Subject: Pipe cutter for stainless tube

Hello,

We supply fitters who run instrument, hydraulic and heating lines. They ask us for a hand pipe cutter made for stainless tube. We would take about 10,000 a year.

It has to cut tube from 4 to 32 mm outside diameter, with walls from 0.7 to 3 mm. The cut must be square, the track must close on itself, and no chips may get into the line.

The main complaint about ordinary cutters is that the knob has to be tightened on every pass, often behind a pipe where nobody can reach it. We want one setting to carry the cut at least 1 mm deep while the tool is swung round. Thicker walls may be set again. Setting should take no more than 1.5 N m, by hand and in gloves. Some people will simply screw it up as hard as they can, which we put at 2.5 N m. That must not break or bend anything, however often it happens.

The burr in the bore has to come off with the same tool, over the whole range of tube. Whatever does this must stay on the tool and must not come out by itself in a pocket.

The cutter lives in a pouch: no more than 185 mm long when closed on the smallest tube, and under 500 g. It gets damp and dirty and must not seize. A worn wheel should be changed on site with an ordinary screwdriver.

We sell to the trade at about 60 euros, so it should leave your works at no more than 22 euros.

Please tell us what you would propose, and where you see difficulties.

Regards,
Purchasing, fitting tools

---

## What the tube and the hand ask for

Positions are in mm: x runs along the feed axis towards the wheel, and y away from the tool's back.

- The jaw must open and close by about 30 mm, and the force must stay on the tube's centre at every size.
- "One setting, 1 mm deep" means that the tool must store travel and force. I aim for 1.5 mm, one turn of an M10 × 1.5 screw.
- There are two load cases: the stored force while cutting, and a full grip of 2.5 N m.

With friction at 0.12, thread and thrust face need 4.51 × tan 10.9° + 0.12 × 4.3 = 1.39 N mm per newton. A full grip therefore gives 2,500 / 1.39 = 1,800 N.

## A C-frame with everything on one line

The wheel sits in a fixed hook. A slide with two rollers pushes the tube against it, driven by a screw on the same axis. Push and reaction are in line, so the guide carries little while cutting.

| Choice | Taken | Weighed against it | Why that loses |
|---|---|---|---|
| Jaw movement | straight slide | hinged arm, 60 mm long | 30 mm of travel turns it 29°, so the wheel leaves the line through the tube's centre |
| Guide | T-rail cast on the frame | two steel rods | two more parts and their bores; the rail needs only milling |
| Tube support | two rollers | fixed vee | on 32 mm tube it drags with 0.15 × 717 N × 16 mm = 1.7 N m and scores the tube |
| Stored feed | four disc springs | coil of 4 mm wire | about 16 mm long against 6.1; it fits 185 mm, but with barely more than one active coil it pushes askew |
| Frame | zinc die casting | machined aluminium | lighter, but 500 g allows zinc, and 22 euros does not allow milling the whole shape |

The rollers are 10.6 mm across, with axes 5.8 mm either side of the centreline. From first contact on 32 mm tube to first contact on 4 mm tube the slide moves 30.1 mm. Its stroke is 32.8 mm: 1.0 mm spare when open, and 1.7 mm of cutting depth left on 4 mm tube. At the closed stop the wheel still clears the rollers by 0.5 mm. The price is some 20 turns of the knob from one end of the range to the other.

## Storing one turn of the knob

The discs are 23 × 8.2 × 0.8 mm and 1.55 mm high, in two rim-to-rim pairs with a shim between. All four work in series. Each is fitted at 1.4 mm and gives another 0.375 mm in one turn.

With u as deflection over thickness, the disc formula gives F = 898 u [(0.94 − u)(0.94 − u/2) + 1] N. That is 275 N at preload (u = 0.19) and 690 N when loaded (u = 0.66).

At a friction of 0.15, 690 N takes 690 × (4.51 × tan 12.9° + 0.15 × 4.3) = 1.16 N m.

After 1.5 mm a hardened collar meets the hardened spindle tip, with the discs at 70% of their travel. A full grip then passes steel on steel and cannot flatten them. A cross pin holds the preload, and its hole in the tip is large enough that the pin never takes the thrust.

Turned back, a small head on the tip catches a screw across the slide and draws the jaw open. The collar then seats in the frame's boss, so the hand's force at that stop bypasses the tip's 2.1 mm neck.

## Making the track close

The wheel's hub is 5.94 mm wide in a seat milled to 6.0, which leaves 0.06 mm of side play. The edge stands 3.7 mm beyond the hub, so a 3 mm wall is parted with 0.7 mm to spare. The wheel wedges the metal aside and makes no chips. It is made of high-speed steel, because the heat of ordinary titanium nitride coating would soften O1.

The axle is a slotted screw. Its shoulder seats in the far cheek before the head touches, so tightening cannot pinch the wheel.

Small tube wedges the rollers most. On 4 mm tube each axle takes 1,800 / (2 × 0.607) = 1,480 N at a full grip. Over 3 mm of seat in each cheek, that is 1,480 / (2 × 3 × 3) = 82 MPa on the zinc.

## A blade that folds into the back

A 2 mm blade pivots in a slot in the frame's back and swings out 100°. Its shoulders span 31.8 mm, against the 30.6 mm bore of 32 × 0.7 tube. One stud stops it both ways.

Two wave washers, each pressed by 0.2 mm to about 40 N, hold it by friction: 2 × 40 × 0.15 × 3.6 = 43 N mm.

## Pieces, materials and processes at 10,000 a year

| Piece | Material | Process | What it asks of the shape |
|---|---|---|---|
| Frame, slide | zinc, painted | die-cast; fits milled, drilled and tapped | draft, side cores, stock on the fits only |
| Spindle | C45, blackened | turned from 10 mm bar | runout neck behind the thread |
| Collar, tip | 42CrMo4, blackened | turned, hardened | play enough to go unground |
| Wheel | high-speed steel HS6-5-2, titanium nitride | turned, hardened, ground, coated | stock on bore, faces and bevels |
| Rollers | 100Cr6 | turned, hardened, ground | plain cylinder |
| Wheel axle | 16MnCr5, blackened | cold-headed, case-hardened, ground | modest head, rolled thread |
| Slide screw | 23MnB4, blackened | cold-headed, tempered | modest head, rolled thread |
| Blade | C45, blackened | blanked, hardened, edges ground | flat, round corners |
| Stud | C10C, nickel | cold-headed, riveted | ductile tail |
| Knob, cap | PA6-GF30 | moulded, the knob onto the spindle | even walls |

Bought in standard sizes: disc springs, shim, thrust washer, cross pin, roller axles and small pins. The wave washers come from a spring maker, ordered by load.

The feed thread is tapped straight into the zinc. With at least 16 turns engaged, a full grip puts about 5 MPa on its flanks, so a steel nut would only add cost.

## Putting it together

1. Fit the wheel and its axle in the jaw.
2. Lay the rollers in the slide, press in their axles from the far side, and drop the greased thrust washer into its bore.
3. Drop the slide on hard against the boss, where its lips pass behind the rail and through a notch, and push it forward.
4. Fit the tip and the slide screw, then three discs and the shim.
5. Screw in the spindle with its moulded knob and glued cap, hanging the last disc and the collar on its end.
6. Load the discs and drive in the cross pin through the slide's side notch.
7. Fit the blade and wave washers, press in the pins and rivet the stud.

## Against the brief

The model that follows does not yet have the changes to the frame, the slide and the blade that are asked for below, nor a plug against shavings. All of them hold up its release, because the brief leaves none of these points open, except what is to happen to worn rollers.

| Target | Verdict |
|---|---|
| Tube 4 to 32 mm, walls to 3 mm | met on geometry; 32 mm tube clears the rail by 0.5 mm |
| Closed track, square cut, no chips | side play 0.06 mm; to be tested. The wheel makes no chips, but the blade scrapes shavings that can fall into the bore: missed until a plug or the like, which the model lacks, keeps them out |
| 1 mm deep on one setting | 1.5 mm stored; the cut itself to be tested, as the force falls towards 275 N |
| Setting torque up to 1.5 N m | met with a greased thread, about 1.16 N m; to be tested with grit in it |
| Repeated 2.5 N m grip | missed by the estimate, as the frame's corners reach yield; to be tested once they are stronger and the guide and axle seats below are worked out |
| Burr off in every size | missed for bores under about 2.5 mm, such as 4 × 1 tube, because the point is rounded; it must be ground narrower and thinner to enter the smallest bore, and tried for snapping; as it stands out of the back when folded, the frame must then cover it |
| Blade stays folded | missed: about 43 N mm of hold, or 43 / 53 = 0.8 N at the point, which a snag in a pocket can exceed; a catch must hold it shut, its form and force worked out together with the new point, and be tested for staying shut in a pocket and for opening in gloves |
| 185 mm closed | met, 165 mm |
| Under 500 g | 430 g aimed for, about 450 g estimated before the frame's corners are strengthened; to be weighed with them |
| Damp and dirt | to be tested; the rail is bare zinc and blackened steel needs oil |
| Wheel changed with a screwdriver | met, one slotted screw; each spare wheel comes with a new axle, its thread coated with dry thread lock |
| 22 euros | not costed; castings milled only at their fits, headed screws and bought springs serve it, but pieces, tools and assembly must be priced before release |

Weak spots that stay open:

- At 1,800 N the frame's inner corners are estimated at about 220 MPa, which is roughly zinc's yield. There is no margin, and over very many loads zinc bears only about 50 MPa. The corners need larger radii and more section, worked out for a lifetime of full grips and then proved by an endurance test, and the slide needs a deeper relief, or it no longer goes on hard against the boss. If the 50 g left under the weight limit is not enough for that, the frame needs a stronger and dearer metal.
- The roller axles' seats lie only about 1.2 diameters from the cheek's edge. The axles are blind, so a worn roller means a new slide; either their holes must go right through, or the buyer must be asked whether that will do.
- The wheel axle bears on only 1.8 mm of the far cheek: 900 / (1.8 × 4.96) = 101 MPa at a full grip, if both cheeks share the load equally. This seat and the roller axles', at 82 MPa, must be worked out for endless full grips, and lengthened if they fall short.
- Screwed up hard with no tube in, the slide meets its stop about 15 mm below the axis. That tips it with 1,800 × 15 = 27,000 N mm, or about 1,100 N on the rear lips, 24 mm behind the nose. Lips and rail flange must be worked out for this, and thickened if need be.

design.py (build123d, millimetres) builds the pieces and their assembly, and ends with product, the parts list, where each made piece names the folder of its shop programs. Its other words: bodies: what moves as one, the first standing still; joins: how the copies of a body hold; joints: a tree, each at 0 in the pose drawn; after: joints that move first; holds_by: the pair that keeps a setting, or hand, or load; flexible: thin and springy; stops: copies that meet at the end of a range; loops: pins that close a linkage; springs: their two ends; order: each copy with the way it comes from, and how far; show: about six seconds of the product at work; stands: false if it is held, hung or bolted down; set: formed after fitting; yearly: how many are made in a year; spec: the ratings, loads, sizes and flows of such a product; lead: screwed in along its way; tolerances: datums, sizes and fits that matter, by piece.

FILE: design.py
import functools
import math

from build123d import *


# Sizes lie in the tool's plane: X along the spindle towards the jaw, Y away from the back, Z through the thickness.
DRAFT, CORE_DRAFT, PANEL_DRAFT, STOCK = 1.5, 1, 35, 0.3
DRILL_POINT = math.tan(math.radians(31))  # depth of a drill's cone for each mm of radius

# Frame
FRAME_T, FRAME_EDGE_R = 10, 2.3
HEEL_AT, HEEL_LEAN, HEEL_R, GATE_LAND = (-24.5, -10), 1, 35, 8
BACK = [(20, -47.9), (60.5, -48), (89.5, -30), (93.5, 2), (71.5, 17)]  # ends of tangent arcs
NOSE_R, NOSE_TURN, JAW_X, THROAT_Y, THROAT_R = 2.8, 115, 73, -16.7, 2.5
BOSS_REAR, BOSS_FRONT, BOSS_D, BOSS_END_D, BOSS_BLEND = -28, -1, 21.6, 16.4, 14
DOME_AT, DOME_R, DOME_H = (75, 1), 26, 10.7
JAW_T, JAW_BOSS_D = 23, 11.2
RAIL_FROM, RAIL_TOP, RAIL_H, RAIL_W = 7.2, -16.5, 2.3, 17.6
RAIL_TO, RAIL_ROOT = 64, 0.2  # the root stays as cast beside the milled underside
LAND_TO, LAND_W = 66.8, 9  # the rail's top runs on, to carry the slide's nose when it is screwed against the stop
STOP_X, STOP_TOP, STOP_R, STOP_BLEND = 68.5, -13.8, 1, 2
STOP_FOOT_R = 0.8
PANEL_AT, PANEL_L, PANEL_W, PANEL_DEPTH = (50, -26), 47, 7, 0.4
# Cored rooms for the wheel and the blade, and three recesses in the far side
CORE_TILT = 20
WHEEL_ROOM = [(-40, 57), (87, 7.5), (91, -3), (90.5, -17.5), (-40, 26)]
BLADE_ROOM, BLADE_ROOM_W = [(-10, -85), (16.7, -20.9), (70, -20.9), (76, -18), (89, -22.5), (68, -85)], 3.3
CRADLE_GAP, CRADLE_W, CRADLE_D = 2.8, 13, 10.2  # a forked rib on each wall centres a wave washer on the pivot
FLARE_FROM, FLARE_ANGLE = 9, 10  # from this far off the pivot the slot opens out, to lead the wave washers in
FRAME_WALL, RECESS_R = 3.5, 1.5
RECESSES = [[(-21, -9), (-19.5, -17), (-6, -17), (-6, -9)],  # the ribs between them brace the throat's corner
            [(-18.5, -20.5), (-14, -29.5), (-5, -36), (-5, -20.5)],
            [(-2, -37), (5, -39.5), (12.5, -22), (-2, -22)]]
SEAT_L, SEAT_W, SEAT_R, SEAT_DEPTH, SEAT_TILT = 17, 6, 2.5, 6.5, 35  # milled faces for the wheel's hub
FEED_LEAD, CORE_PRINT = (3.3, 4), 8  # radii of the pin that cores the feed hole, and its ends in the die
COLLAR_SEAT_D, COLLAR_SEAT_DEPTH = 12.6, 1  # takes the thrust collar when the jaw is wide open

# Pins and stud
PIVOT_AT, TIE_AT, STUD_AT = (27.2, -36.1), (76.6, -28.4), (20.2, -28.8)
PIN_D, PIN_DOME, PRESS_FIT = 3, 0.45, 0.03
STUD_HEAD_D, STUD_HEAD_H, STUD_RIM, STUD_CROWN_D, STUD_CROWN_H = 8, 2.3, 0.3, 3.4, 0.5
STUD_D, STUD_HOLE, STUD_TAIL_D, STUD_TAIL_H = 4, 4.1, 6, 1.5

# Cutting wheel and slotted screws
WHEEL_X, WHEEL_D, WHEEL_HUB_D, WHEEL_WEB_D, WHEEL_WEB_T = 73.7, 19.6, 12.2, 13.6, 2.2
WHEEL_ROOT_R, EDGE_BREAK = 0.5, 0.4
WHEEL_W, WHEEL_BORE = 5.94, 5
HEAD_D, HEAD_H, HEAD_SEAT_D, SLOT_W, SLOT_DEPTH, SLOT_TURN = 6.6, 2, 7, 1, 1, 35
AXLE_D, AXLE_SHANK_L, AXLE_L, AXLE_THREAD, AXLE_PITCH = 4.96, 14.3, 20.8, 4, 0.7
AXLE_HEAD_GAP, AXLE_RELIEF = 0.3, 1  # the shoulder seats in the far cheek, so the head can't pinch the wheel
AXLE_BORE_DEPTH = HEAD_H + AXLE_SHANK_L
BORE_LEAD, THREAD_LEAD = (1.9, 2.2), (1.45, 1.15)  # radii of the cored holes for the axle
SCREW_AT = (50.2, 2.7)
SCREW_D, SCREW_PITCH, SCREW_L, SCREW_THREAD_L, SCREW_HOLE = 3, 0.5, 20.7, 7, 3.2

# Slide
SLIDE_REAR, SLIDE_T, SLIDE_BOSS_D = 36.5, 23, 15.4
CHEEK = [(40.5, -16), (45.3, -9), (45.3, 6.3), (61.7, 15), (61.7, 3.9), (56.8, 1.4), (61.2, -3), (61.4, -9), (66, -16)]
CHEEK_R = [2, 6, 3, 4.2, 3.4, 2, 4.5, 5, 2]
FOOT_REAR, FOOT_FRONT, FOOT_TOP, FOOT_BOTTOM, FOOT_T = 37, 66.5, -12.3, -21.6, 26
GUIDE_PLAY, FLANK_PLAY = 0.03, 0.05  # a side
LIP_END, LIP_GAP = 44.2, 10.8  # the rear lips pass the gap behind the rail
NOSE_LIP_X, NOSE_LIP_L, NOTCH_L = 60, 5, 5.8  # a third lip, under the rollers, passes a notch in the rail's far flange
ENTRY = BOSS_FRONT + 0.2 - SLIDE_REAR  # the slide goes on hard against the boss, behind its working stroke
RELIEF_L, RELIEF_W, HEEL_RELIEF, NOSE_RELIEF = 1.5, 10.4, 1, 0.6  # the ends of the guide's roof clear the throat's corner and the stop's foot
POCKET_REAR, POCKET_FLOOR, POCKET_W = 48.3, -11.7, 12.8
HOLLOW_X, HOLLOW_TOP, HOLLOW_L, HOLLOW_W = 42.4, -8.8, 5, 9  # cored under the boss
TIP_BORE, TIP_BORE_END, TIP_PASSAGE = 12.2, 45.4, 6.4
PORT_W = 4.4  # a notch in the far side admits the cross pin in its guide, and grease
ROLLER_X, ROLLER_Y, ROLLER_D = 57.2, 5.8, 10.6
ROLLER_PIN_D, ROLLER_PIN_L, ROLLER_PIN_FIT = 3, 20, 0.02  # slim, to leave 2 mm of zinc between its seat and the cheek's notch
ROLLER_L, ROLLER_BORE = 12.5, ROLLER_PIN_D + 0.06
ROLLER_HOLE_DEPTH = (SLIDE_T + ROLLER_PIN_L) / 2  # the pin bottoms when it lies equally in both cheeks

# Spindle and its spring pack: collar, discs and tip are preloaded against the cross pin and turn with the spindle
THREAD_D, PITCH, THREAD_ROOT_D, THREAD_ROOT_W, THREAD_FROM = 10, 1.5, 8.1, 0.25, -32.5  # M10 x 1.5 6g, right-hand
NECK_D, NECK_FROM, NECK_TO, CHAMFER = 7.6, -34.7, -31.6, 0.5
KNURL_D, KNURL_L = 8, 14
SPIGOT_D, SPIGOT_END, SPIGOT_BORE, FLOAT = 6, 41.5, 6.2, 1.5
CROSS_PIN_X, CROSS_PIN_D, CROSS_PIN_L, CROSS_PIN_WALL, CROSS_HOLE = 38.3, 2.5, 10, 0.5, 4.3  # ISO 8752
COLLAR_D, COLLAR_T = 12, 1.2
DISC_D, DISC_T, DISC_FITTED_H, STACK_TO = 23, 0.8, 1.4, 36.1
DISCS, DISC_BORE, DISC_FREE_H = 4, 8.2, 1.55  # DIN 2093; each rim is two cones that face each other
SHIM_D, SHIM_BORE, SHIM_T = 14, 8, 0.5  # DIN 988, between the two pairs
PILOT_D, PILOT_L, PILOT_BREAK = 7.9, 0.6, 0.2  # collar and tip centre the discs, and meet before these are flat
TIP_D, TIP_NOSE_D, TIP_NECK_D, TIP_NECK_L, TIP_HEAD_L, TIP_CHAMFER, END_PLAY = 11.8, 5.8, 2.1, 3.5, 1, 0.7, 0.15
THRUST_D, THRUST_BORE, THRUST_T = 12, 6, 1.2  # DIN 988
STACK_FROM = STACK_TO - DISCS * DISC_FITTED_H - SHIM_T
THREAD_TO = STACK_FROM - COLLAR_T
THREAD_TURNS = math.ceil((THREAD_TO - THREAD_FROM) / PITCH) + 1
TIP_REAR, TIP_FLOOR, TIP_SHOULDER = STACK_FROM + PILOT_L + FLOAT, SPIGOT_END + FLOAT + 0.2, TIP_BORE_END - THRUST_T
CROSS_HOLE_X = CROSS_PIN_X + (CROSS_HOLE - CROSS_PIN_D) / 2
TIP_HEAD_FROM = SCREW_AT[0] + SCREW_D / 2 + END_PLAY
TIP_END = TIP_HEAD_FROM + TIP_HEAD_L

# Knob
KNOB_FACE, KNOB_L, KNOB_D, KNOB_END_D, KNOB_EDGE_R, KNOB_SEAM = -45, 24.6, 33.6, 31, 1.2, 0.1
KNOB_COLLAR_D, KNOB_COLLAR_H = 13, 0.4
RIBS, RIB_D, RIB_W, RIB_H, RIB_L, RIB_CREST_L = 60, 34.8, 1.6, 1, 17, 11
CAP_D, CAP_T = 28.4, 0.8
KNOB_MOUTH, KNOB_WALL, KNOB_HUB_D, KNOB_HUB_L, KNOB_WEB = 27, 3, 13.5, 16.5, 1.5
CAP_SKIRT_D, CAP_SKIRT_L, CAP_WALL = 26.8, 2.6, 1.4
KNOB_X, SHANK_FROM = KNOB_FACE - KNOB_L / 2, KNOB_FACE + KNOB_COLLAR_H
SPINDLE_END = SHANK_FROM - KNURL_L

# Deburring blade, about its pivot
BLADE_T, BLADE_POINT, BLADE_SHOULDER, BLADE_HEEL, BLADE_CORNER_R, BLADE_LIE = 2, 55, (18.2, -14.7), 4.5, 1.2, -7
BLADE_INNER_SHOULDER = (19.2, 17.2)  # the shoulders span the bore of the thinnest 32 mm tube
BLADE_HOLE, BLADE_HUB_R, BLADE_STOP_R, BLADE_SWING, BLADE_BEVEL = 3.2, 7, 12, 100, 45
OUTER_LAND, INNER_LAND = 0.6, 0.1  # the edge that stands out of the folded tool is left blunt
WAVE_D, WAVE_BORE, WAVE_T, WAVE_FREE_H = 10, 4.3, 0.35, 0.85  # free within 0.05; the slot's taper presses it to 0.65
WAVE_SQUEEZE = WAVE_FREE_H - (BLADE_ROOM_W - BLADE_T) / 2

BASE = (Align.CENTER, Align.CENTER, Align.MIN)
HANGING = (Align.CENTER, Align.CENTER, Align.MAX)
SEAT = Plane(Pos(WHEEL_X, 0) * Rot(0, 0, 180 - SEAT_TILT) * Plane.YZ.location).offset(-SEAT_DEPTH)
WASHER_SEAT = Pos(PIVOT_AT) * Rot(0, 0, 270 - CORE_TILT)  # its X points out of the blade's slot


def pad(x0, x1, y0, y1, corner_r, height, edge_r):
    """A drafted block with round corners and edges, standing on the parting plane."""
    with BuildPart() as block:
        with BuildSketch():
            with Locations(((x0 + x1) / 2, (y0 + y1) / 2)):
                RectangleRounded(x1 - x0, y1 - y0, corner_r)
        extrude(amount=height, taper=DRAFT)
        fillet(block.edges().group_by(Axis.Z)[-1], edge_r)
    return block.part


def drilled(*steps):
    """A stepped hole down from the origin; each (diameter, depth) ends in the drill's cone."""
    with BuildPart() as hole:
        for d, depth in steps:
            Cylinder(d / 2, depth, align=HANGING)
            with Locations((0, 0, -depth)):
                Cone(0, d / 2, d / 2 * DRILL_POINT, align=HANGING)
    return hole.part


def core_wall(at, width, way):
    """The drafted wall of a room that is `width` wide at `at`; its X points the way that the core draws out."""
    return Plane(Pos(*at, width / 2) * Rot(0, 0, way) * Rot(0, -CORE_DRAFT, 0))


def side_core(corners, wall):
    with BuildPart() as room:
        with BuildSketch():
            with BuildLine():
                FilletPolyline(corners, radius=2, close=True)
            make_face()
        extrude(amount=FRAME_T, dir=(0, 0, 1))
        split(bisect_by=wall, keep=Keep.BOTTOM)
        fillet(room.faces().sort_by(Axis.Z)[-1].edges(), 0.6)
        mirror(about=Plane.XY)
    return room.part


def wheel_room():
    return side_core(WHEEL_ROOM, core_wall((WHEEL_X, 0), SEAT_W - 2 * STOCK, 180 - CORE_TILT))


def blade_room():
    outer = CRADLE_W / 2
    with BuildPart() as room:
        add(side_core(BLADE_ROOM, core_wall(PIVOT_AT, BLADE_ROOM_W, 270 - CORE_TILT)))
        with BuildSketch(core_wall(PIVOT_AT, CRADLE_GAP, 270 - CORE_TILT)):
            Polygon((-20, -outer - 0.5), (2, -outer), (2, outer), (-20, outer + 0.5), align=None)
            Circle(CRADLE_D / 2, mode=Mode.SUBTRACT)
            Polygon((0, -CRADLE_D / 2), (3, -outer), (3, outer), (0, CRADLE_D / 2), align=None, mode=Mode.SUBTRACT)
        rib = extrude(amount=1, mode=Mode.PRIVATE)
        add([rib, rib.mirror(Plane.XY)], mode=Mode.SUBTRACT)
        with BuildSketch(Plane(WASHER_SEAT * Plane.YZ.location).offset(FLARE_FROM)):
            RectangleRounded(CRADLE_W, BLADE_ROOM_W, 0.6)
        extrude(amount=30, taper=-FLARE_ANGLE)
    return room.part


def feed_core():
    with BuildPart() as pin:
        with Locations(Plane.YZ.offset(BOSS_FRONT - COLLAR_SEAT_DEPTH)):
            Cone(*FEED_LEAD, BOSS_FRONT - BOSS_REAR + CORE_PRINT, align=HANGING)
            Cone(COLLAR_SEAT_D / 2, COLLAR_SEAT_D / 2 + STOCK, CORE_PRINT, align=BASE)
    return pin.part


def recess(corners):
    with BuildPart() as room:
        with BuildSketch(Plane.XY.offset(FRAME_T / 2 - FRAME_WALL)):
            with BuildLine():
                FilletPolyline(corners, radius=RECESS_R, close=True)
            make_face()
        extrude(amount=JAW_T / 2, dir=(0, 0, -1))
        draft(room.faces().filter_by(lambda f: abs(f.normal_at().Z) < 0.5), Plane(room.faces().sort_by(Axis.Z)[-1]), 2)
        fillet(room.edges().group_by(Axis.Z)[-1], 1)
    return room.part


def frame_heel():
    return JernArc(HEEL_AT, Vector(0, -1).rotate(Axis.Z, HEEL_LEAN), HEEL_R, 90 - HEEL_LEAN - CORE_TILT)


def frame_outline():
    heel = frame_heel()
    with BuildSketch() as outline:
        with BuildLine():
            add(heel)
            arc = PolarLine(heel @ 1, GATE_LAND, -CORE_TILT)
            for end in BACK:
                arc = TangentArc(arc @ 1, end, tangent=arc % 1)
            nose = JernArc(arc @ 1, arc % 1, NOSE_R, NOSE_TURN)
            hook = PolarLine(nose @ 1, JAW_X - (nose @ 1).X, direction=nose % 1, length_mode=LengthMode.HORIZONTAL)
            corners = [hook @ 1, (JAW_X, THROAT_Y), (BOSS_FRONT, THROAT_Y), (BOSS_FRONT, BOSS_D), (BOSS_REAR, BOSS_D), (BOSS_REAR, HEEL_AT[1]), HEEL_AT]
            Polyline(corners)
        make_face()
        for corner, radius in zip(corners, (2, 1.2, THROAT_R, 3, 3, 3, 0.4)):
            fillet(outline.vertices().sort_by_distance(corner)[0], radius)
    return outline.sketch


def end_stop():
    """A step on the parting plane; its foot blends into the throat and its top into the jaw."""
    rear, jaw, low, high = RAIL_TO - 3, JAW_X + 0.05, THROAT_Y - 5, STOP_TOP + 5
    corners = [(rear, THROAT_Y), (rear, low), (jaw + 5, low), (jaw + 5, high), (jaw, high), (jaw, STOP_TOP), (STOP_X, STOP_TOP), (STOP_X, THROAT_Y)]
    with BuildPart() as stop:
        with BuildSketch():
            with BuildLine():
                FilletPolyline(corners, radius=[STOP_R] * 5 + [STOP_BLEND, STOP_R, STOP_FOOT_R], close=True)
            make_face()
        extrude(amount=FRAME_T / 2, dir=(0, 0, 1))
        draft(stop.faces().filter_by(lambda f: abs(f.normal_at().Z) < 0.5), Plane.XY, DRAFT)
        fillet(stop.edges().group_by(Axis.Z)[-1], 0.8)
    return stop.part


@functools.cache
def frame_casting():
    """The frame as it leaves the die, with stock on the rail and the wheel's seat."""
    rear, front, half = BOSS_REAR - 3, BOSS_FRONT + 3, FRAME_T / 2
    with BuildPart() as frame:
        # Barrel-shaped boss, blended into the back
        with BuildSketch():
            with BuildLine():
                barrel = ThreePointArc((rear, BOSS_END_D / 2), ((rear + front) / 2, BOSS_D / 2), (front, BOSS_END_D / 2))
                Polyline(barrel @ 1, (front, 0), (rear, 0), barrel @ 0)
            make_face()
        revolve(axis=Axis.X, revolution_arc=180)
        with Locations((rear, -60)):
            Box(front - rear, 60, half, align=Align.MIN)
        fillet(frame.edges().sort_by_distance(((rear + front) / 2, -BOSS_D / 2, half))[0], BOSS_BLEND)
        # Back and domed jaw, trimmed to the outline and rounded
        with Locations((front, -60)):
            Box(100, 90, half, align=Align.MIN)
        with Locations((*DOME_AT, DOME_H - DOME_R)):
            Sphere(DOME_R)
        split(bisect_by=Plane.XY)
        fillet([e for e in frame.edges().filter_by(GeomType.CIRCLE) if (e.arc_center - Vector(*DOME_AT, half)).length < 0.01], 2)
        extrude(frame_outline(), JAW_T, dir=(0, 0, 1), taper=DRAFT, mode=Mode.INTERSECT)
        walls = [e for f in frame.faces() if abs(f.normal_at().Z - math.sin(math.radians(DRAFT))) < 1e-3 for e in f.edges()]
        fillet([e for e in walls if walls.count(e) == 1 and e.center().Z > 1], FRAME_EDGE_R)
        # Wheel boss, rail and end stop
        with BuildSketch():
            with Locations((WHEEL_X, 0)):
                Circle(JAW_BOSS_D / 2)
        extrude(amount=JAW_T / 2, taper=DRAFT)
        add(pad(RAIL_FROM, RAIL_TO, RAIL_TOP - RAIL_H - 2 * STOCK, RAIL_TOP + 2 * STOCK, 1.4, RAIL_W / 2 + STOCK, 1))
        fillet(frame.edges(Select.NEW).sort_by(SortBy.LENGTH)[-1], 0.4)
        add(pad(RAIL_TO - 3, LAND_TO, THROAT_Y - 3, RAIL_TOP + 2 * STOCK, 0.8, LAND_W / 2, 0.5))
        add(end_stop())
        mirror(about=Plane.XY)
        # Notch in the far flange, name panel, cored rooms, and the cored leads of the holes
        with BuildSketch(Plane.XY.offset(-half - RAIL_ROOT)):
            with Locations((NOSE_LIP_X + ENTRY, RAIL_TOP)):
                Rectangle(NOTCH_L, 4 * RAIL_H)
        extrude(amount=-half, taper=-DRAFT, mode=Mode.SUBTRACT)
        with BuildSketch(Plane.XY.offset(half)):
            with Locations(PANEL_AT):
                SlotOverall(PANEL_L, PANEL_W)
        extrude(amount=-PANEL_DEPTH, taper=PANEL_DRAFT, mode=Mode.SUBTRACT)
        add([wheel_room(), blade_room(), *map(recess, RECESSES), feed_core()], mode=Mode.SUBTRACT)
        with Locations((WHEEL_X, 0, JAW_T / 2)):
            Cylinder(HEAD_SEAT_D / 2, HEAD_H + AXLE_HEAD_GAP, align=HANGING, mode=Mode.SUBTRACT)
            Cone(*BORE_LEAD, JAW_T / 2, align=HANGING, mode=Mode.SUBTRACT)
        with Locations((WHEEL_X, 0)):
            Cone(*THREAD_LEAD, JAW_T / 2, align=HANGING, mode=Mode.SUBTRACT)
    return frame.part


def make_frame():
    with BuildPart() as frame:
        add(frame_casting())
        # The rail is milled on top, flanks and underside
        with BuildSketch(Plane.YZ.offset(RAIL_FROM - 1)):
            with Locations((RAIL_TOP + 1, 0)):
                Rectangle(RAIL_H + 3, RAIL_W + 2, align=(Align.MAX, Align.CENTER))
            with Locations((RAIL_TOP, 0)):
                Rectangle(RAIL_H, RAIL_W, align=(Align.MAX, Align.CENTER), mode=Mode.SUBTRACT)
                Rectangle(RAIL_H + 3, FRAME_T + 2 * RAIL_ROOT, align=(Align.MAX, Align.CENTER), mode=Mode.SUBTRACT)
        extrude(amount=LAND_TO - RAIL_FROM + 1.5, mode=Mode.SUBTRACT)
        with Locations(Pos(BOSS_FRONT + 1, 0) * Rot(0, 90, 0)):
            Cylinder(THREAD_D / 2, BOSS_FRONT - BOSS_REAR + 2, align=HANGING, mode=Mode.SUBTRACT)
        with BuildSketch(SEAT):
            RectangleRounded(SEAT_L, SEAT_W, SEAT_R)
        extrude(amount=WHEEL_D, mode=Mode.SUBTRACT)
        with Locations((WHEEL_X, 0, JAW_T / 2)):
            add(drilled((WHEEL_BORE, AXLE_BORE_DEPTH), (AXLE_THREAD, JAW_T + 1)), mode=Mode.SUBTRACT)
        with Locations(PIVOT_AT, TIE_AT):
            Hole((PIN_D - PRESS_FIT) / 2, FRAME_T)
        with Locations(STUD_AT):
            Hole(STUD_HOLE / 2, FRAME_T)
    return frame.part


def roller_pocket():
    with BuildPart() as room:
        with BuildSketch(Plane.YZ.offset(POCKET_REAR)):
            with Locations((POCKET_FLOOR, 0)):
                RectangleRounded(30, POCKET_W, 0.8, align=(Align.MIN, Align.CENTER))
        extrude(amount=40, taper=-CORE_DRAFT)
        fillet(room.edges().group_by(Axis.X)[0], 0.4)
    return room.part

def channel():
    """The cored underside of the slide: narrow between the lips, wide where there is none, hollow under the boss."""
    roof, under, ahead = RAIL_TOP + GUIDE_PLAY - STOCK, RAIL_TOP - RAIL_H + STOCK, FOOT_FRONT + 8
    blocks = [(roof, FOOT_REAR - 10, ahead, 0, LIP_GAP), (HOLLOW_TOP, HOLLOW_X - HOLLOW_L / 2, HOLLOW_X + HOLLOW_L / 2, 0, HOLLOW_W),
              (RAIL_TOP + HEEL_RELIEF, FOOT_REAR - 5, FOOT_REAR + RELIEF_L, 0, RELIEF_W), (RAIL_TOP + NOSE_RELIEF, FOOT_FRONT - RELIEF_L, ahead - 1, 0, RELIEF_W)]
    for side, x0, x1 in ((1, LIP_END, ahead), (-1, LIP_END, NOSE_LIP_X - NOSE_LIP_L / 2), (-1, NOSE_LIP_X + NOSE_LIP_L / 2, ahead)):
        blocks += [(roof, x0 + 0.5, x1 - 0.5, side * RAIL_W / 4, RAIL_W / 2 - STOCK), (under, x0, x1, side * RAIL_W / 4, RAIL_W / 2 + 2 * STOCK)]
    with BuildPart() as room:
        for y, x0, x1, z, width in blocks:
            with BuildSketch(Plane.XZ.offset(-y)):
                with Locations(((x0 + x1) / 2, z)):
                    RectangleRounded(x1 - x0, width, 0.8)
            core = extrude(amount=y + 40, taper=-2, mode=Mode.PRIVATE)
            add(core.solid().fillet(0.4, core.edges().group_by(Axis.Y)[-1]))
    return room.part


def cored_bore():
    with BuildPart() as room:
        for d, end in ((TIP_BORE, TIP_BORE_END - STOCK), (TIP_PASSAGE, POCKET_REAR)):
            with BuildSketch(Plane.YZ.offset(SLIDE_REAR)):
                Circle(d / 2 - STOCK)
            extrude(amount=end - SLIDE_REAR, taper=DRAFT)
        fillet(room.edges().filter_by_position(Axis.X, SLIDE_REAR + 1, POCKET_REAR - 1).filter_by(GeomType.CIRCLE).sort_by(SortBy.RADIUS)[-1], 0.4)
    return room.part


@functools.cache
def slide_casting():
    """The slide as it leaves the die, with stock in the guide and the bore."""
    boss_r, low = SLIDE_BOSS_D / 2, FOOT_TOP - 2
    with BuildPart() as slide:
        with BuildSketch():
            with BuildLine():
                FilletPolyline(CHEEK, radius=CHEEK_R, close=True)
            make_face()
        extrude(amount=SLIDE_T / 2, dir=(0, 0, 1))
        draft(slide.faces().filter_by(lambda f: abs(f.normal_at().Z) < 0.5), Plane.XY, DRAFT)
        fillet(slide.edges().group_by(Axis.Z)[-1], 1.3)
        # Boss for the spindle's tip, blended into the cheeks
        with BuildSketch(Plane.YZ.offset(SLIDE_REAR)):
            with BuildLine():
                top = CenterArc((0, 0), boss_r, 0, 90)
                Polyline(top @ 1, (low, boss_r), (low, 0), top @ 0)
            make_face()
        extrude(amount=SCREW_AT[0] + 1 - SLIDE_REAR, dir=(1, 0, 0))
        fillet([e for e in slide.edges(Select.NEW) if e.center().Z > 0.5 and e.center().Y > low + 0.01], 2)
        fillet([e for e in slide.edges().group_by(Axis.X)[0] if e.center().Z > 0.6 * boss_r], 1.2)
        add(pad(FOOT_REAR, FOOT_FRONT, FOOT_BOTTOM, FOOT_TOP, 2.2, FOOT_T / 2, 1.6))
        mirror(about=Plane.XY)
        add([roller_pocket(), channel(), cored_bore()], mode=Mode.SUBTRACT)
        with Locations((*SCREW_AT, SLIDE_T / 2)):
            Cylinder(HEAD_SEAT_D / 2, HEAD_H, align=HANGING, mode=Mode.SUBTRACT)
        with BuildSketch():
            SlotCenterPoint((SLIDE_REAR, 0), (CROSS_HOLE_X, 0), PORT_W)
        extrude(amount=-boss_r - 1, taper=-2, mode=Mode.SUBTRACT)
    return slide.part


def make_slide():
    with BuildPart() as slide:
        add(slide_casting())
        with BuildSketch(Plane.YZ.offset(SLIDE_REAR)):
            with Locations((RAIL_TOP - RAIL_H / 2, 0)):
                Rectangle(RAIL_H + 2 * GUIDE_PLAY, RAIL_W + 2 * FLANK_PLAY)
        extrude(amount=FOOT_FRONT - SLIDE_REAR, mode=Mode.SUBTRACT)
        with Locations(Pos(SLIDE_REAR, 0) * Rot(0, -90, 0)):
            CounterBoreHole(TIP_PASSAGE / 2, TIP_BORE / 2, TIP_BORE_END - SLIDE_REAR, POCKET_REAR - SLIDE_REAR + 0.1)
        with Locations((*SCREW_AT, SLIDE_T / 2)):
            add(drilled((SCREW_HOLE, SLIDE_T / 2), (SCREW_D, SLIDE_T)), mode=Mode.SUBTRACT)
        with Locations([Pos(ROLLER_X, y, -SLIDE_T / 2) * Rot(180, 0, 0) for y in (ROLLER_Y, -ROLLER_Y)]):
            CounterBoreHole(ROLLER_PIN_D / 2 - 0.1, (ROLLER_PIN_D - ROLLER_PIN_FIT) / 2, ROLLER_HOLE_DEPTH - 0.1, ROLLER_HOLE_DEPTH + 0.4)
    return slide.part


def spindle_blank():
    """The spindle before its thread is cut; Z is the tool's X."""
    r, knurl, spigot = (d / 2 for d in (THREAD_D, KNURL_D, SPIGOT_D))
    with BuildPart() as spindle:
        with BuildSketch(Plane.XZ):
            Polygon((0, SPINDLE_END), (knurl - CHAMFER, SPINDLE_END), (knurl, SPINDLE_END + CHAMFER), (knurl, SHANK_FROM),
                    (r, SHANK_FROM), (r, NECK_FROM), (NECK_D / 2, NECK_FROM), (NECK_D / 2, NECK_TO), (r, NECK_TO + r - NECK_D / 2),
                    (r, THREAD_TO - CHAMFER), (r - CHAMFER, THREAD_TO), (spigot, THREAD_TO),
                    (spigot, SPIGOT_END - CHAMFER), (spigot - CHAMFER, SPIGOT_END), (0, SPIGOT_END), align=None)
        revolve(axis=Axis.Z)
    return spindle.part


def make_spindle():
    root, crest = THREAD_ROOT_D / 2, THREAD_D / 2 + 0.05
    flank = THREAD_ROOT_W / 2 + (crest - root) * math.tan(math.radians(30))
    with BuildPart() as groove:
        with BuildSketch(Plane.XZ):
            Polygon((root, -THREAD_ROOT_W / 2), (crest, -flank), (crest, flank), (root, THREAD_ROOT_W / 2), align=None)
        sweep(path=Edge.make_helix(PITCH, PITCH, root), is_frenet=True)
    with BuildPart() as spindle:
        add(spindle_blank())
        with Locations([(0, 0, THREAD_FROM + k * PITCH) for k in range(THREAD_TURNS)]):
            add(groove.part, mode=Mode.SUBTRACT)
        with Locations(Pos(0, 0, CROSS_PIN_X) * Rot(0, 90, 0)):
            Hole(CROSS_PIN_D / 2, SPIGOT_D)
    return spindle.part


def make_collar():
    """Lies on the spindle's shoulder and loads the discs; it seats in the boss at full opening."""
    with BuildPart() as collar:
        Cylinder(COLLAR_D / 2, COLLAR_T, align=BASE)
        Cylinder(PILOT_D / 2, COLLAR_T + PILOT_L, align=BASE)
        with Locations(Rot(180, 0, 0)):
            CounterSinkHole(SPIGOT_BORE / 2, SPIGOT_BORE / 2 + PILOT_BREAK, counter_sink_angle=90)
    return collar.part


def make_tip():
    """Floats on the spigot. Its shoulder pushes the slide; its flat head pulls the slide screw back, free of the discs' force."""
    pilot, body, nose, neck, bore = (d / 2 for d in (PILOT_D, TIP_D, TIP_NOSE_D, TIP_NECK_D, SPIGOT_BORE))
    neck_from = TIP_HEAD_FROM - TIP_NECK_L
    with BuildPart() as tip:
        with BuildSketch(Plane.XZ):
            Polygon((0, TIP_FLOOR), (bore, TIP_FLOOR), (bore, TIP_REAR + PILOT_BREAK), (bore + PILOT_BREAK, TIP_REAR), (pilot - PILOT_BREAK, TIP_REAR),
                    (pilot, TIP_REAR + PILOT_BREAK), (pilot, STACK_TO), (body, STACK_TO), (body, TIP_SHOULDER - EDGE_BREAK), (body - EDGE_BREAK, TIP_SHOULDER),
                    (nose, TIP_SHOULDER), (nose, neck_from), (neck, neck_from), (neck, TIP_HEAD_FROM), (nose, TIP_HEAD_FROM),
                    (nose, TIP_END - TIP_CHAMFER), (nose - TIP_CHAMFER, TIP_END), (0, TIP_END), align=None)
        revolve(axis=Axis.Z)
        with Locations(Pos(0, 0, CROSS_HOLE_X) * Rot(0, 90, 0)):
            Hole(CROSS_HOLE / 2, TIP_D)
    return tip.part


def ring(d, bore, height):
    with BuildPart() as washer:
        Cylinder(d / 2, height, align=BASE)
        Hole(bore / 2)
    return washer.part


def make_cross_pin():
    return ring(CROSS_PIN_D, CROSS_PIN_D - 2 * CROSS_PIN_WALL, CROSS_PIN_L)  # as squeezed in its hole, the slit shut


def make_thrust_washer():
    return ring(THRUST_D, THRUST_BORE, THRUST_T)


def make_shim():
    return ring(SHIM_D, SHIM_BORE, SHIM_T)


def make_wave_washer():
    """One wave, its crown to the slot's wall. It is drawn free, and so stands into blade and wall by its squeeze."""
    rise = WAVE_FREE_H - WAVE_T
    bow_r = WAVE_D ** 2 / (8 * rise) + rise / 2
    with BuildPart() as washer:
        with BuildSketch(Plane.XZ):
            with Locations((0, rise - bow_r)):
                Circle(bow_r + WAVE_T)
                Circle(bow_r, mode=Mode.SUBTRACT)
        extrude(amount=WAVE_D, both=True)
        Cylinder(WAVE_D / 2, WAVE_D, mode=Mode.INTERSECT)
        Hole(WAVE_BORE / 2)
    return washer.part


def make_disc_spring():
    """As fitted: flatter than its free height."""
    with BuildPart() as disc:
        with BuildSketch(Plane.XZ):
            Polygon((DISC_BORE / 2, DISC_FITTED_H - DISC_T), (DISC_D / 2, 0), (DISC_D / 2, DISC_T), (DISC_BORE / 2, DISC_FITTED_H), align=None)
        revolve(axis=Axis.Z)
    return disc.part


def knob_room():
    """The knob's hollow, open to -Z, round a hub with four webs."""
    end, floor = -KNOB_L / 2, KNOB_L / 2 - KNOB_WALL
    with BuildPart() as room:
        with Locations((0, 0, end)):
            Cylinder(KNOB_MOUTH / 2, CAP_SKIRT_L, align=BASE)
        extrude(room.faces().sort_by(Axis.Z)[-1], floor - end - CAP_SKIRT_L, taper=CORE_DRAFT)
        with BuildSketch(Plane.XY.offset(KNOB_L / 2 - KNOB_HUB_L)):
            Circle(KNOB_HUB_D / 2)
        extrude(amount=KNOB_HUB_L, taper=-CORE_DRAFT, mode=Mode.SUBTRACT)
        for turn in (0, 90):
            with BuildSketch(Plane.XY.offset(KNOB_L / 2 - KNOB_HUB_L + 2)):
                Rectangle(KNOB_D, KNOB_WEB, rotation=turn)
            extrude(amount=KNOB_HUB_L, taper=-CORE_DRAFT, mode=Mode.SUBTRACT)
        fillet([e for e in room.edges() if e.bounding_box().max.Z > floor - 0.01], 0.6)
    return room.part


def make_knob():
    """Moulded onto the spindle's knurl. The seam lies at z = 0, and Z points at the frame."""
    half = KNOB_L / 2
    with BuildPart() as knob:
        for way, step in ((1, 0), (-1, KNOB_SEAM)):
            with BuildSketch(Plane.XZ) as section:
                with BuildLine():
                    side = TangentArc((KNOB_D / 2 - step, 0), (KNOB_END_D / 2, way * half), tangent=(-0.02, way))
                    Polyline(side @ 1, (0, way * half), (0, 0), side @ 0)
                make_face()
                fillet(section.vertices().sort_by_distance(side @ 1)[0], KNOB_EDGE_R)
            revolve(axis=Axis.Z)
            # Half a rib: its crest sinks into the barrel and runs out to a point
            with BuildPart(mode=Mode.PRIVATE) as rib:
                for z, sunk in ((0, step), (RIB_CREST_L / 2, step + 0.15), (RIB_L / 2, 1.4)):
                    with BuildSketch(Plane.XY.offset(way * z)):
                        with Locations((RIB_D / 2 - sunk, 0)):
                            Polygon((0, 0), (-RIB_H, RIB_W / 2), (-RIB_H, -RIB_W / 2), align=None)
                loft(ruled=True)
            with PolarLocations(0, RIBS):
                add(rib.part)
        with Locations((0, 0, half)):
            Cylinder(KNOB_COLLAR_D / 2, KNOB_COLLAR_H, align=BASE)
        add(knob_room(), mode=Mode.SUBTRACT)
        with Locations((0, 0, -KNOB_X)):
            add(spindle_blank(), mode=Mode.SUBTRACT)
    return knob.part


def make_knob_cap():
    with BuildPart() as cap:
        Cylinder(CAP_D / 2, CAP_T, align=HANGING)
        Cylinder(CAP_SKIRT_D / 2, CAP_SKIRT_L, align=BASE)
        ends = cap.edges().filter_by(GeomType.CIRCLE).sort_by(Axis.Z)
        chamfer([ends[0], ends[-1]], 0.4)
        with BuildSketch(Plane.XY.offset(CAP_WALL - CAP_T)):
            Circle(CAP_SKIRT_D / 2 - CAP_WALL)
        extrude(amount=CAP_SKIRT_L, taper=-2, mode=Mode.SUBTRACT)
        fillet(cap.edges().filter_by_position(Axis.Z, 0.1, CAP_WALL - CAP_T + 0.01), 0.6)
    return cap.part


def make_wheel():
    with BuildPart() as wheel:
        with BuildSketch(Plane.XZ) as section:
            Polygon((WHEEL_BORE / 2, 0), (WHEEL_D / 2, 0), (WHEEL_WEB_D / 2, WHEEL_WEB_T / 2), (WHEEL_HUB_D / 2, WHEEL_WEB_T / 2),
                    (WHEEL_HUB_D / 2, WHEEL_W / 2 - EDGE_BREAK), (WHEEL_HUB_D / 2 - EDGE_BREAK, WHEEL_W / 2), (WHEEL_BORE / 2, WHEEL_W / 2), align=None)
            fillet(section.vertices().sort_by_distance((WHEEL_HUB_D / 2, WHEEL_WEB_T / 2))[0], WHEEL_ROOT_R)
        revolve(axis=Axis.Z)
        mirror(about=Plane.XY)
    return wheel.part


def make_roller():
    with BuildPart() as roller:
        Cylinder(ROLLER_D / 2, ROLLER_L)
        chamfer(roller.edges().filter_by(GeomType.CIRCLE), EDGE_BREAK)
        Hole(ROLLER_BORE / 2)
    return roller.part


def slotted_screw(d, length):
    """The head stands on z = 0."""
    with BuildPart() as screw:
        Cylinder(HEAD_D / 2, HEAD_H, align=BASE)
        fillet(screw.edges().sort_by(Axis.Z)[-1], 0.3)
        Cylinder(d / 2, length, align=HANGING)
        with Locations((0, 0, HEAD_H)):
            Box(HEAD_D, SLOT_W, SLOT_DEPTH, align=HANGING, mode=Mode.SUBTRACT)
    return screw.part


def make_wheel_axle():
    with BuildPart() as axle:
        add(slotted_screw(AXLE_THREAD, AXLE_L))
        Cylinder(AXLE_D / 2, AXLE_SHANK_L, align=HANGING)
        with Locations((0, 0, -AXLE_SHANK_L)):
            Cone(AXLE_THREAD / 2, AXLE_D / 2, (AXLE_D - AXLE_THREAD) / 2 * DRILL_POINT, align=HANGING)
    return axle.part


def make_slide_screw():
    return slotted_screw(SCREW_D, SCREW_L)


def blade_corners():
    """The blade's outline; the two faces of its heel meet the stud's shank, folded and swung out."""
    stud = (Vector(STUD_AT) - Vector(PIVOT_AT)).rotate(Axis.Z, -BLADE_LIE)
    bearing, aside = math.degrees(math.atan2(stud.Y, stud.X)), math.degrees(math.asin(STUD_D / 2 / stud.length))
    shut, back, out = (Vector(1, 0).rotate(Axis.Z, bearing + turn) for turn in (-aside, BLADE_SWING / 2, BLADE_SWING + aside))
    w = -BLADE_SHOULDER[1]
    return [out * BLADE_HUB_R, out * BLADE_STOP_R, Vector(BLADE_HEEL, -w), Vector(BLADE_SHOULDER), Vector(BLADE_POINT, 0),
            Vector(BLADE_INNER_SHOULDER), Vector(BLADE_HEEL, w), shut * BLADE_STOP_R, shut * BLADE_HUB_R, back * BLADE_HUB_R]


def make_blade():
    with BuildPart() as blade:
        with BuildSketch():
            with BuildLine():
                FilletPolyline(blade_corners(), radius=BLADE_CORNER_R, close=True)
            make_face()
            Circle(BLADE_HOLE / 2, mode=Mode.SUBTRACT)
        extrude(amount=BLADE_T / 2, both=True)
        # The edges are ground on opposite faces: the inner one scrapes, the outer one steadies the blade in the bore
        for turn, land, (x, y) in ((0, OUTER_LAND, BLADE_SHOULDER), (180, INNER_LAND, BLADE_INNER_SHOULDER)):
            bevel = Rot(0, 0, math.degrees(math.atan2(abs(y), BLADE_POINT - x))) * Rot(BLADE_BEVEL, 0, 0)
            split(bisect_by=Plane(Rot(turn, 0, 0) * Pos(BLADE_POINT, 0, land - BLADE_T / 2) * bevel), keep=Keep.BOTTOM)
    return blade.part


def make_pin():
    with BuildPart() as pin:
        with BuildSketch(Plane.XZ):
            with BuildLine():
                end = TangentArc((0, FRAME_T / 2 + PIN_DOME), (PIN_D / 2, FRAME_T / 2), tangent=(1, 0))
                Polyline(end @ 1, (PIN_D / 2, 0), (0, 0), end @ 0)
            make_face()
        revolve(axis=Axis.Z)
        mirror(about=Plane.XY)
    return pin.part


def make_roller_pin():
    with BuildPart() as pin:
        Cylinder(ROLLER_PIN_D / 2, ROLLER_PIN_L)
        chamfer(pin.edges().filter_by(GeomType.CIRCLE), 0.6, 0.15, reference=pin.faces().filter_by(GeomType.CYLINDER)[0])
    return pin.part


def stud_head():
    """A small crown on a bulging cone, from the axis to the rim."""
    crown = TangentArc((0, STUD_HEAD_H), (STUD_CROWN_D / 2, STUD_HEAD_H - STUD_CROWN_H), tangent=(1, 0), mode=Mode.PRIVATE)
    return crown, TangentArc(crown @ 1, (STUD_HEAD_D / 2, STUD_RIM), tangent=(1, -0.25), mode=Mode.PRIVATE)


def make_stud():
    """As set: the domed head stands on z = 0, the riveted tail lies under the frame."""
    with BuildPart() as stud:
        with BuildSketch(Plane.XZ):
            with BuildLine():
                crown, cone = stud_head()
                add([crown, cone])
                tail = TangentArc((0, -FRAME_T - STUD_TAIL_H), (STUD_TAIL_D / 2, -FRAME_T - STUD_RIM), tangent=(1, 0))
                Polyline(cone @ 1, (STUD_HEAD_D / 2, 0), (STUD_D / 2, 0), (STUD_D / 2, -FRAME_T), (STUD_TAIL_D / 2, -FRAME_T), tail @ 1)
                Line(crown @ 0, tail @ 0)
            make_face()
        revolve(axis=Axis.Z)
    return stud.part


AXIS_HEIGHT = 52.9
TOOL = Location((0, 0, AXIS_HEIGHT), (90, 0, 0))
ON_AXIS = TOOL * Rot(0, 90, 0)

if __name__ == "__main__":
    disc, roller, roller_pin, pin = make_disc_spring(), make_roller(), make_roller_pin(), make_pin()
    wave_washer = make_wave_washer()
    assembly = Compound(children=[
        TOOL * make_frame(),  # Frame-1
        TOOL * make_slide(),  # Slide-1
        *[TOOL * Pos(ROLLER_X, y) * roller for y in (ROLLER_Y, -ROLLER_Y)],  # Roller
        *[TOOL * Pos(ROLLER_X, y) * roller_pin for y in (ROLLER_Y, -ROLLER_Y)],  # Roller axle
        TOOL * Pos(*SCREW_AT, SLIDE_T / 2 - HEAD_H) * Rot(0, 0, SLOT_TURN) * make_slide_screw(),  # Slide screw-1
        ON_AXIS * make_spindle(),  # Spindle-1
        ON_AXIS * Pos(0, 0, THREAD_TO) * make_collar(),  # Thrust collar-1
        *[ON_AXIS * Pos(0, 0, x) * Rot(turn, 0, 0) * disc for x in (STACK_TO - DISC_FITTED_H, STACK_FROM + DISC_FITTED_H) for turn in (0, 180)],  # Disc spring
        ON_AXIS * Pos(0, 0, STACK_FROM + 2 * DISC_FITTED_H) * make_shim(),  # Shim-1
        ON_AXIS * make_tip(),  # Spindle tip-1
        TOOL * Pos(CROSS_PIN_X, 0, -CROSS_PIN_L / 2) * make_cross_pin(),  # Cross pin-1
        ON_AXIS * Pos(0, 0, TIP_SHOULDER) * make_thrust_washer(),  # Thrust washer-1
        ON_AXIS * Pos(0, 0, KNOB_X) * make_knob(),  # Knob-1
        ON_AXIS * Pos(0, 0, KNOB_FACE - KNOB_L) * make_knob_cap(),  # Knob cap-1
        TOOL * Pos(WHEEL_X, 0) * make_wheel(),  # Cutting wheel-1
        TOOL * Pos(WHEEL_X, 0, JAW_T / 2 - HEAD_H) * Rot(0, 0, SLOT_TURN) * make_wheel_axle(),  # Wheel axle-1
        TOOL * Pos(PIVOT_AT) * Rot(0, 0, BLADE_LIE) * make_blade(),  # Deburring blade-1
        *[TOOL * WASHER_SEAT * Rot(turn, 0, 0) * Pos(0, 0, (BLADE_T - WAVE_SQUEEZE) / 2) * wave_washer for turn in (0, 180)],  # Wave washer
        *[TOOL * Pos(place) * pin for place in (PIVOT_AT, TIE_AT)],  # Pin
        TOOL * Pos(*STUD_AT, FRAME_T / 2) * make_stud(),  # Stud-1
    ])


def at(x, y=0):
    """A point of the tool's plane, in the product's frame."""
    return [x, 0, AXIS_HEIGHT + y]

STROKE = [BOSS_FRONT - COLLAR_SEAT_DEPTH - THREAD_TO, STOP_X - FOOT_FRONT]
OPEN, CLOSED = (travel / PITCH * 360 for travel in STROKE)
DISC_COPIES = [f"Disc spring-{k + 1}" for k in range(DISCS)]
CUT_FORCE, HAND_TORQUE, HAND_FORCE = 690, 2.5, 1800  # N from the loaded discs; N m of a full grip on the knob, and N of its thrust
BLUE = "#0a8fdc paint"
WASHER_WAY = [-math.sin(math.radians(CORE_TILT)), 0, -math.cos(math.radians(CORE_TILT))]

product = {
    "name": "Tube cutter with disc-spring feed, 4 to 32 mm",
    "yearly": 10000,
    "stands": False,
    "pieces": {
        "Frame": {"folder": "frame", "material": "zinc", "finish": BLUE,
                  "threads": [{"male": False, "d": AXLE_THREAD, "pitch": AXLE_PITCH, "from": [WHEEL_X, 0, JAW_T / 2 - AXLE_BORE_DEPTH - AXLE_RELIEF], "to": [WHEEL_X, 0, -JAW_T / 2]},
                              {"male": False, "d": THREAD_D, "pitch": PITCH, "from": [BOSS_REAR, 0, 0], "to": [BOSS_FRONT - COLLAR_SEAT_DEPTH, 0, 0]}]},
        "Slide": {"folder": "slide", "material": "zinc", "finish": BLUE,
                  "threads": [{"male": False, "d": SCREW_D, "pitch": SCREW_PITCH, "from": [*SCREW_AT, -POCKET_W / 2], "to": [*SCREW_AT, -SLIDE_T / 2]}]},
        "Roller": {"folder": "roller", "material": "bearing steel 100Cr6", "finish": "polished steel"},
        "Roller axle": {"bought": f"ISO 8734 hardened dowel pin {ROLLER_PIN_D}x{ROLLER_PIN_L}", "material": "bearing steel 100Cr6", "finish": "steel"},
        # The two slotted screws are set with medium thread lock
        "Slide screw": {"folder": "slide_screw", "material": "bolt steel 23MnB4", "finish": "blackened steel",
                        "threads": [{"male": True, "d": SCREW_D, "pitch": SCREW_PITCH, "from": [0, 0, -SCREW_L], "to": [0, 0, SCREW_THREAD_L - SCREW_L]}]},
        "Spindle": {"folder": "spindle", "material": "steel C45", "finish": "blackened steel"},
        "Thrust collar": {"folder": "collar", "material": "alloy steel 42CrMo4", "finish": "blackened steel"},
        "Disc spring": {"bought": f"DIN 2093 disc spring {DISC_D}x{DISC_BORE}x{DISC_T}, free height {DISC_FREE_H}", "material": "spring steel",
                        "finish": "blackened steel", "flexible": True},
        "Shim": {"bought": "DIN 988 shim ring 8x14x0.5", "material": "spring steel", "finish": "blackened steel"},
        "Spindle tip": {"folder": "tip", "material": "alloy steel 42CrMo4", "finish": "blackened steel"},
        "Cross pin": {"bought": "ISO 8752 spring pin 2.5x10", "material": "spring steel", "finish": "blackened steel"},
        "Thrust washer": {"bought": "DIN 988 hardened support washer 6x12x1.2", "material": "spring steel", "finish": "steel"},
        "Knob": {"folder": "knob", "material": "PA6-GF30", "finish": "black plastic"},
        "Knob cap": {"folder": "knob_cap", "material": "PA6-GF30", "finish": "black plastic"},
        "Cutting wheel": {"folder": "wheel", "material": "high-speed steel HS6-5-2", "finish": "#d9b04f titanium nitride"},
        "Wheel axle": {"folder": "wheel_axle", "material": "case-hardening steel 16MnCr5", "finish": "blackened steel",
                       "threads": [{"male": True, "d": AXLE_THREAD, "pitch": AXLE_PITCH, "from": [0, 0, -AXLE_L], "to": [0, 0, -AXLE_SHANK_L - AXLE_RELIEF]}]},
        "Deburring blade": {"folder": "blade", "material": "steel C45", "finish": "blackened steel"},
        "Wave washer": {"bought": f"single-wave spring washer {WAVE_D}x{WAVE_BORE}x{WAVE_T}, free height {WAVE_FREE_H}", "material": "spring steel",
                        "finish": "blackened steel", "flexible": True},
        "Pin": {"bought": "DIN 7 dowel pin 3x10 with domed ends", "material": "stainless steel 303", "finish": "stainless steel"},
        "Stud": {"folder": "stud", "material": "cold-heading steel C10C", "finish": "nickel", "set": True},
    },
    "bodies": {
        "frame": ["Frame-1"],
        "spindle": ["Spindle-1", "Knob-1", "Knob cap-1", "Thrust collar-1", "Cross pin-1"],
        "tip": ["Spindle tip-1", "Shim-1", *DISC_COPIES],
        "slide": ["Slide-1", "Slide screw-1", "Roller axle-1", "Roller axle-2", "Thrust washer-1"],
        "outer roller": ["Roller-1"],
        "inner roller": ["Roller-2"],
        "wheel": ["Cutting wheel-1"],
        "blade": ["Deburring blade-1"],
    },
    "joins": [["Knob-1", "Spindle-1", "overmould"], ["Knob cap-1", "Knob-1", "glue"], ["Cross pin-1", "Spindle-1", "press"],
              ["Roller axle-1", "Slide-1", "press"], ["Roller axle-2", "Slide-1", "press"],
              ["Pin-1", "Frame-1", "press"], ["Pin-2", "Frame-1", "press"], ["Stud-1", "Frame-1", "stake"]],
    "joints": [
        # The range is that with the discs relaxed: once the slide is stopped, the knob goes one turn further as they give
        {"name": "feed", "type": "screw", "on": "frame", "moves": "spindle", "at": at(BOSS_FRONT), "axis": [1, 0, 0], "pitch": PITCH, "range": [OPEN, CLOSED], "after": {"float": 0}},
        # The discs hold the tip against the cross pin until the tube pushes the slide back
        {"name": "float", "type": "slide", "on": "spindle", "moves": "tip", "at": at(STACK_TO), "axis": [1, 0, 0], "range": [-FLOAT, 0], "holds_by": "load"},
        {"name": "guide", "type": "slide", "on": "frame", "moves": "slide", "at": at(SCREW_AT[0], RAIL_TOP - RAIL_H / 2), "axis": [1, 0, 0], "range": STROKE},
        {"name": "outer roller", "type": "hinge", "on": "slide", "moves": "outer roller", "at": at(ROLLER_X, ROLLER_Y), "axis": [0, 1, 0]},
        {"name": "inner roller", "type": "hinge", "on": "slide", "moves": "inner roller", "at": at(ROLLER_X, -ROLLER_Y), "axis": [0, 1, 0]},
        {"name": "wheel", "type": "hinge", "on": "frame", "moves": "wheel", "at": at(WHEEL_X), "axis": [0, 1, 0]},
        {"name": "deburrer", "type": "hinge", "on": "frame", "moves": "blade", "at": at(*PIVOT_AT), "axis": [0, 1, 0], "range": [0, BLADE_SWING],
         "holds_by": ["Wave washer-1", "Deburring blade-1"]},
    ],
    # The tip turns in the slide, between the thrust washer and the slide screw
    "loops": [{"between": ["tip", "slide"], "at": at(CROSS_HOLE_X), "axis": [1, 0, 0]}],
    "stops": [{"joint": "feed", "at": OPEN, "between": ["Thrust collar-1", "Frame-1"]},
              {"joint": "feed", "at": CLOSED, "between": ["Slide-1", "Frame-1"]},
              {"joint": "float", "at": 0, "between": ["Spindle tip-1", "Cross pin-1"]},
              {"joint": "float", "at": -FLOAT, "between": ["Spindle tip-1", "Thrust collar-1"]},
              {"joint": "deburrer", "at": 0, "between": ["Deburring blade-1", "Stud-1"]},
              {"joint": "deburrer", "at": BLADE_SWING, "between": ["Deburring blade-1", "Stud-1"]}],
    # The discs work in series and share preload and travel; each is listed between the stack's ends
    "springs": [{"copy": copy, "from": ["spindle", at(STACK_FROM)], "to": ["tip", at(STACK_TO)]} for copy in DISC_COPIES],
    "order": [
        {"put": ["Frame-1"]},
        {"put": ["Cutting wheel-1"], "path": [[-17.3, 0, 10], [0, 0, 30]]},
        {"put": ["Wheel axle-1"], "from": [0, -1, 0], "travel": 25},
        {"group": "slide", "steps": [{"put": ["Slide-1"]},
                                     {"put": ["Roller-1", "Roller-2"], "from": [1, 0, 0], "travel": 20},
                                     {"put": ["Roller axle-1", "Roller axle-2"], "from": [0, 1, 0], "travel": 25},
                                     {"put": ["Thrust washer-1"], "from": [-1, 0, 0], "travel": 12}]},
        {"put": ["@slide"], "path": [[ENTRY, 0, 0], [0, 0, 45]]},
        {"put": ["Spindle tip-1"], "path": [[-20, 0, 0], [0, 0, 30]]},
        {"put": ["Slide screw-1"], "from": [0, -1, 0], "travel": 25},
        *[{"put": [copy], "path": [[-8, 0, 0], [0, 0, 30]]} for copy in (*DISC_COPIES[:2], "Shim-1", *DISC_COPIES[2:], "Thrust collar-1")],
        {"group": "spindle", "steps": [{"put": ["Spindle-1"]},
                                       {"put": ["Knob-1"], "from": [-1, 0, 0], "travel": 20},
                                       {"put": ["Knob cap-1"], "from": [-1, 0, 0], "travel": 10}]},
        {"put": ["@spindle"], "from": [-1, 0, 0], "travel": 70, "lead": PITCH, "at": at(0)},
        {"put": ["Cross pin-1"], "from": [0, 1, 0], "travel": 20},
        {"put": ["Deburring blade-1"], "from": [0, 0, -1], "travel": 35},
        {"put": ["Wave washer-1", "Wave washer-2"], "from": WASHER_WAY, "travel": 25},
        {"put": ["Pin-1", "Pin-2", "Stud-1"], "from": [0, -1, 0], "travel": 18},
    ],
    # The milled seat sets the wheel's side play; the rail is the datum of the guide's play and of the feed thread
    "tolerances": {"Frame": {"datums": [[NOSE_LIP_X, RAIL_TOP, 0], [NOSE_LIP_X, RAIL_TOP - RAIL_H / 2, RAIL_W / 2]],
                             "features": [*({"at": [WHEEL_X + 4, 0, z], "place": 0.02} for z in (SEAT_W / 2, -SEAT_W / 2)),
                                          *({"at": [LIP_END, RAIL_TOP - RAIL_H, z], "place": 0.02} for z in (RAIL_W / 2 - 1, 1 - RAIL_W / 2)),
                                          {"at": [(BOSS_REAR + BOSS_FRONT) / 2, 0, 0], "d": THREAD_D, "position": 0.15}]},
                   "Slide": {"datums": [[NOSE_LIP_X, RAIL_TOP + GUIDE_PLAY, 0]],
                             "features": [{"at": [LIP_END - 3, RAIL_TOP - RAIL_H - GUIDE_PLAY, z], "place": 0.02} for z in (RAIL_W / 2 - 1, 1 - RAIL_W / 2)]}},
    "spec": {"size": [165, None, None], "grams": 430,
             "work": [{"drive": "feed", "by": "hand", "out": "guide", "travel": STROKE[1] - STROKE[0], "newtons": CUT_FORCE}],
             "loads": [{"on": "Cutting wheel-1", "newtons": HAND_FORCE, "way": [1, 0, 0]},
                       {"joint": "feed", "newton_metres": HAND_TORQUE}]},
    "show": [{"move": {"feed": OPEN, "float": 0}, "seconds": 1.6},
             {"move": {"feed": 0, "float": 0}, "seconds": 1.6},
             {"move": {"feed": FLOAT / PITCH * 360, "float": -FLOAT}, "seconds": 0.6},
             {"move": {"float": 0, "wheel": 720, "outer roller": 1330, "inner roller": 1330}, "seconds": 1.2, "steady": True},
             {"move": {"deburrer": BLADE_SWING}, "seconds": 1}],
}
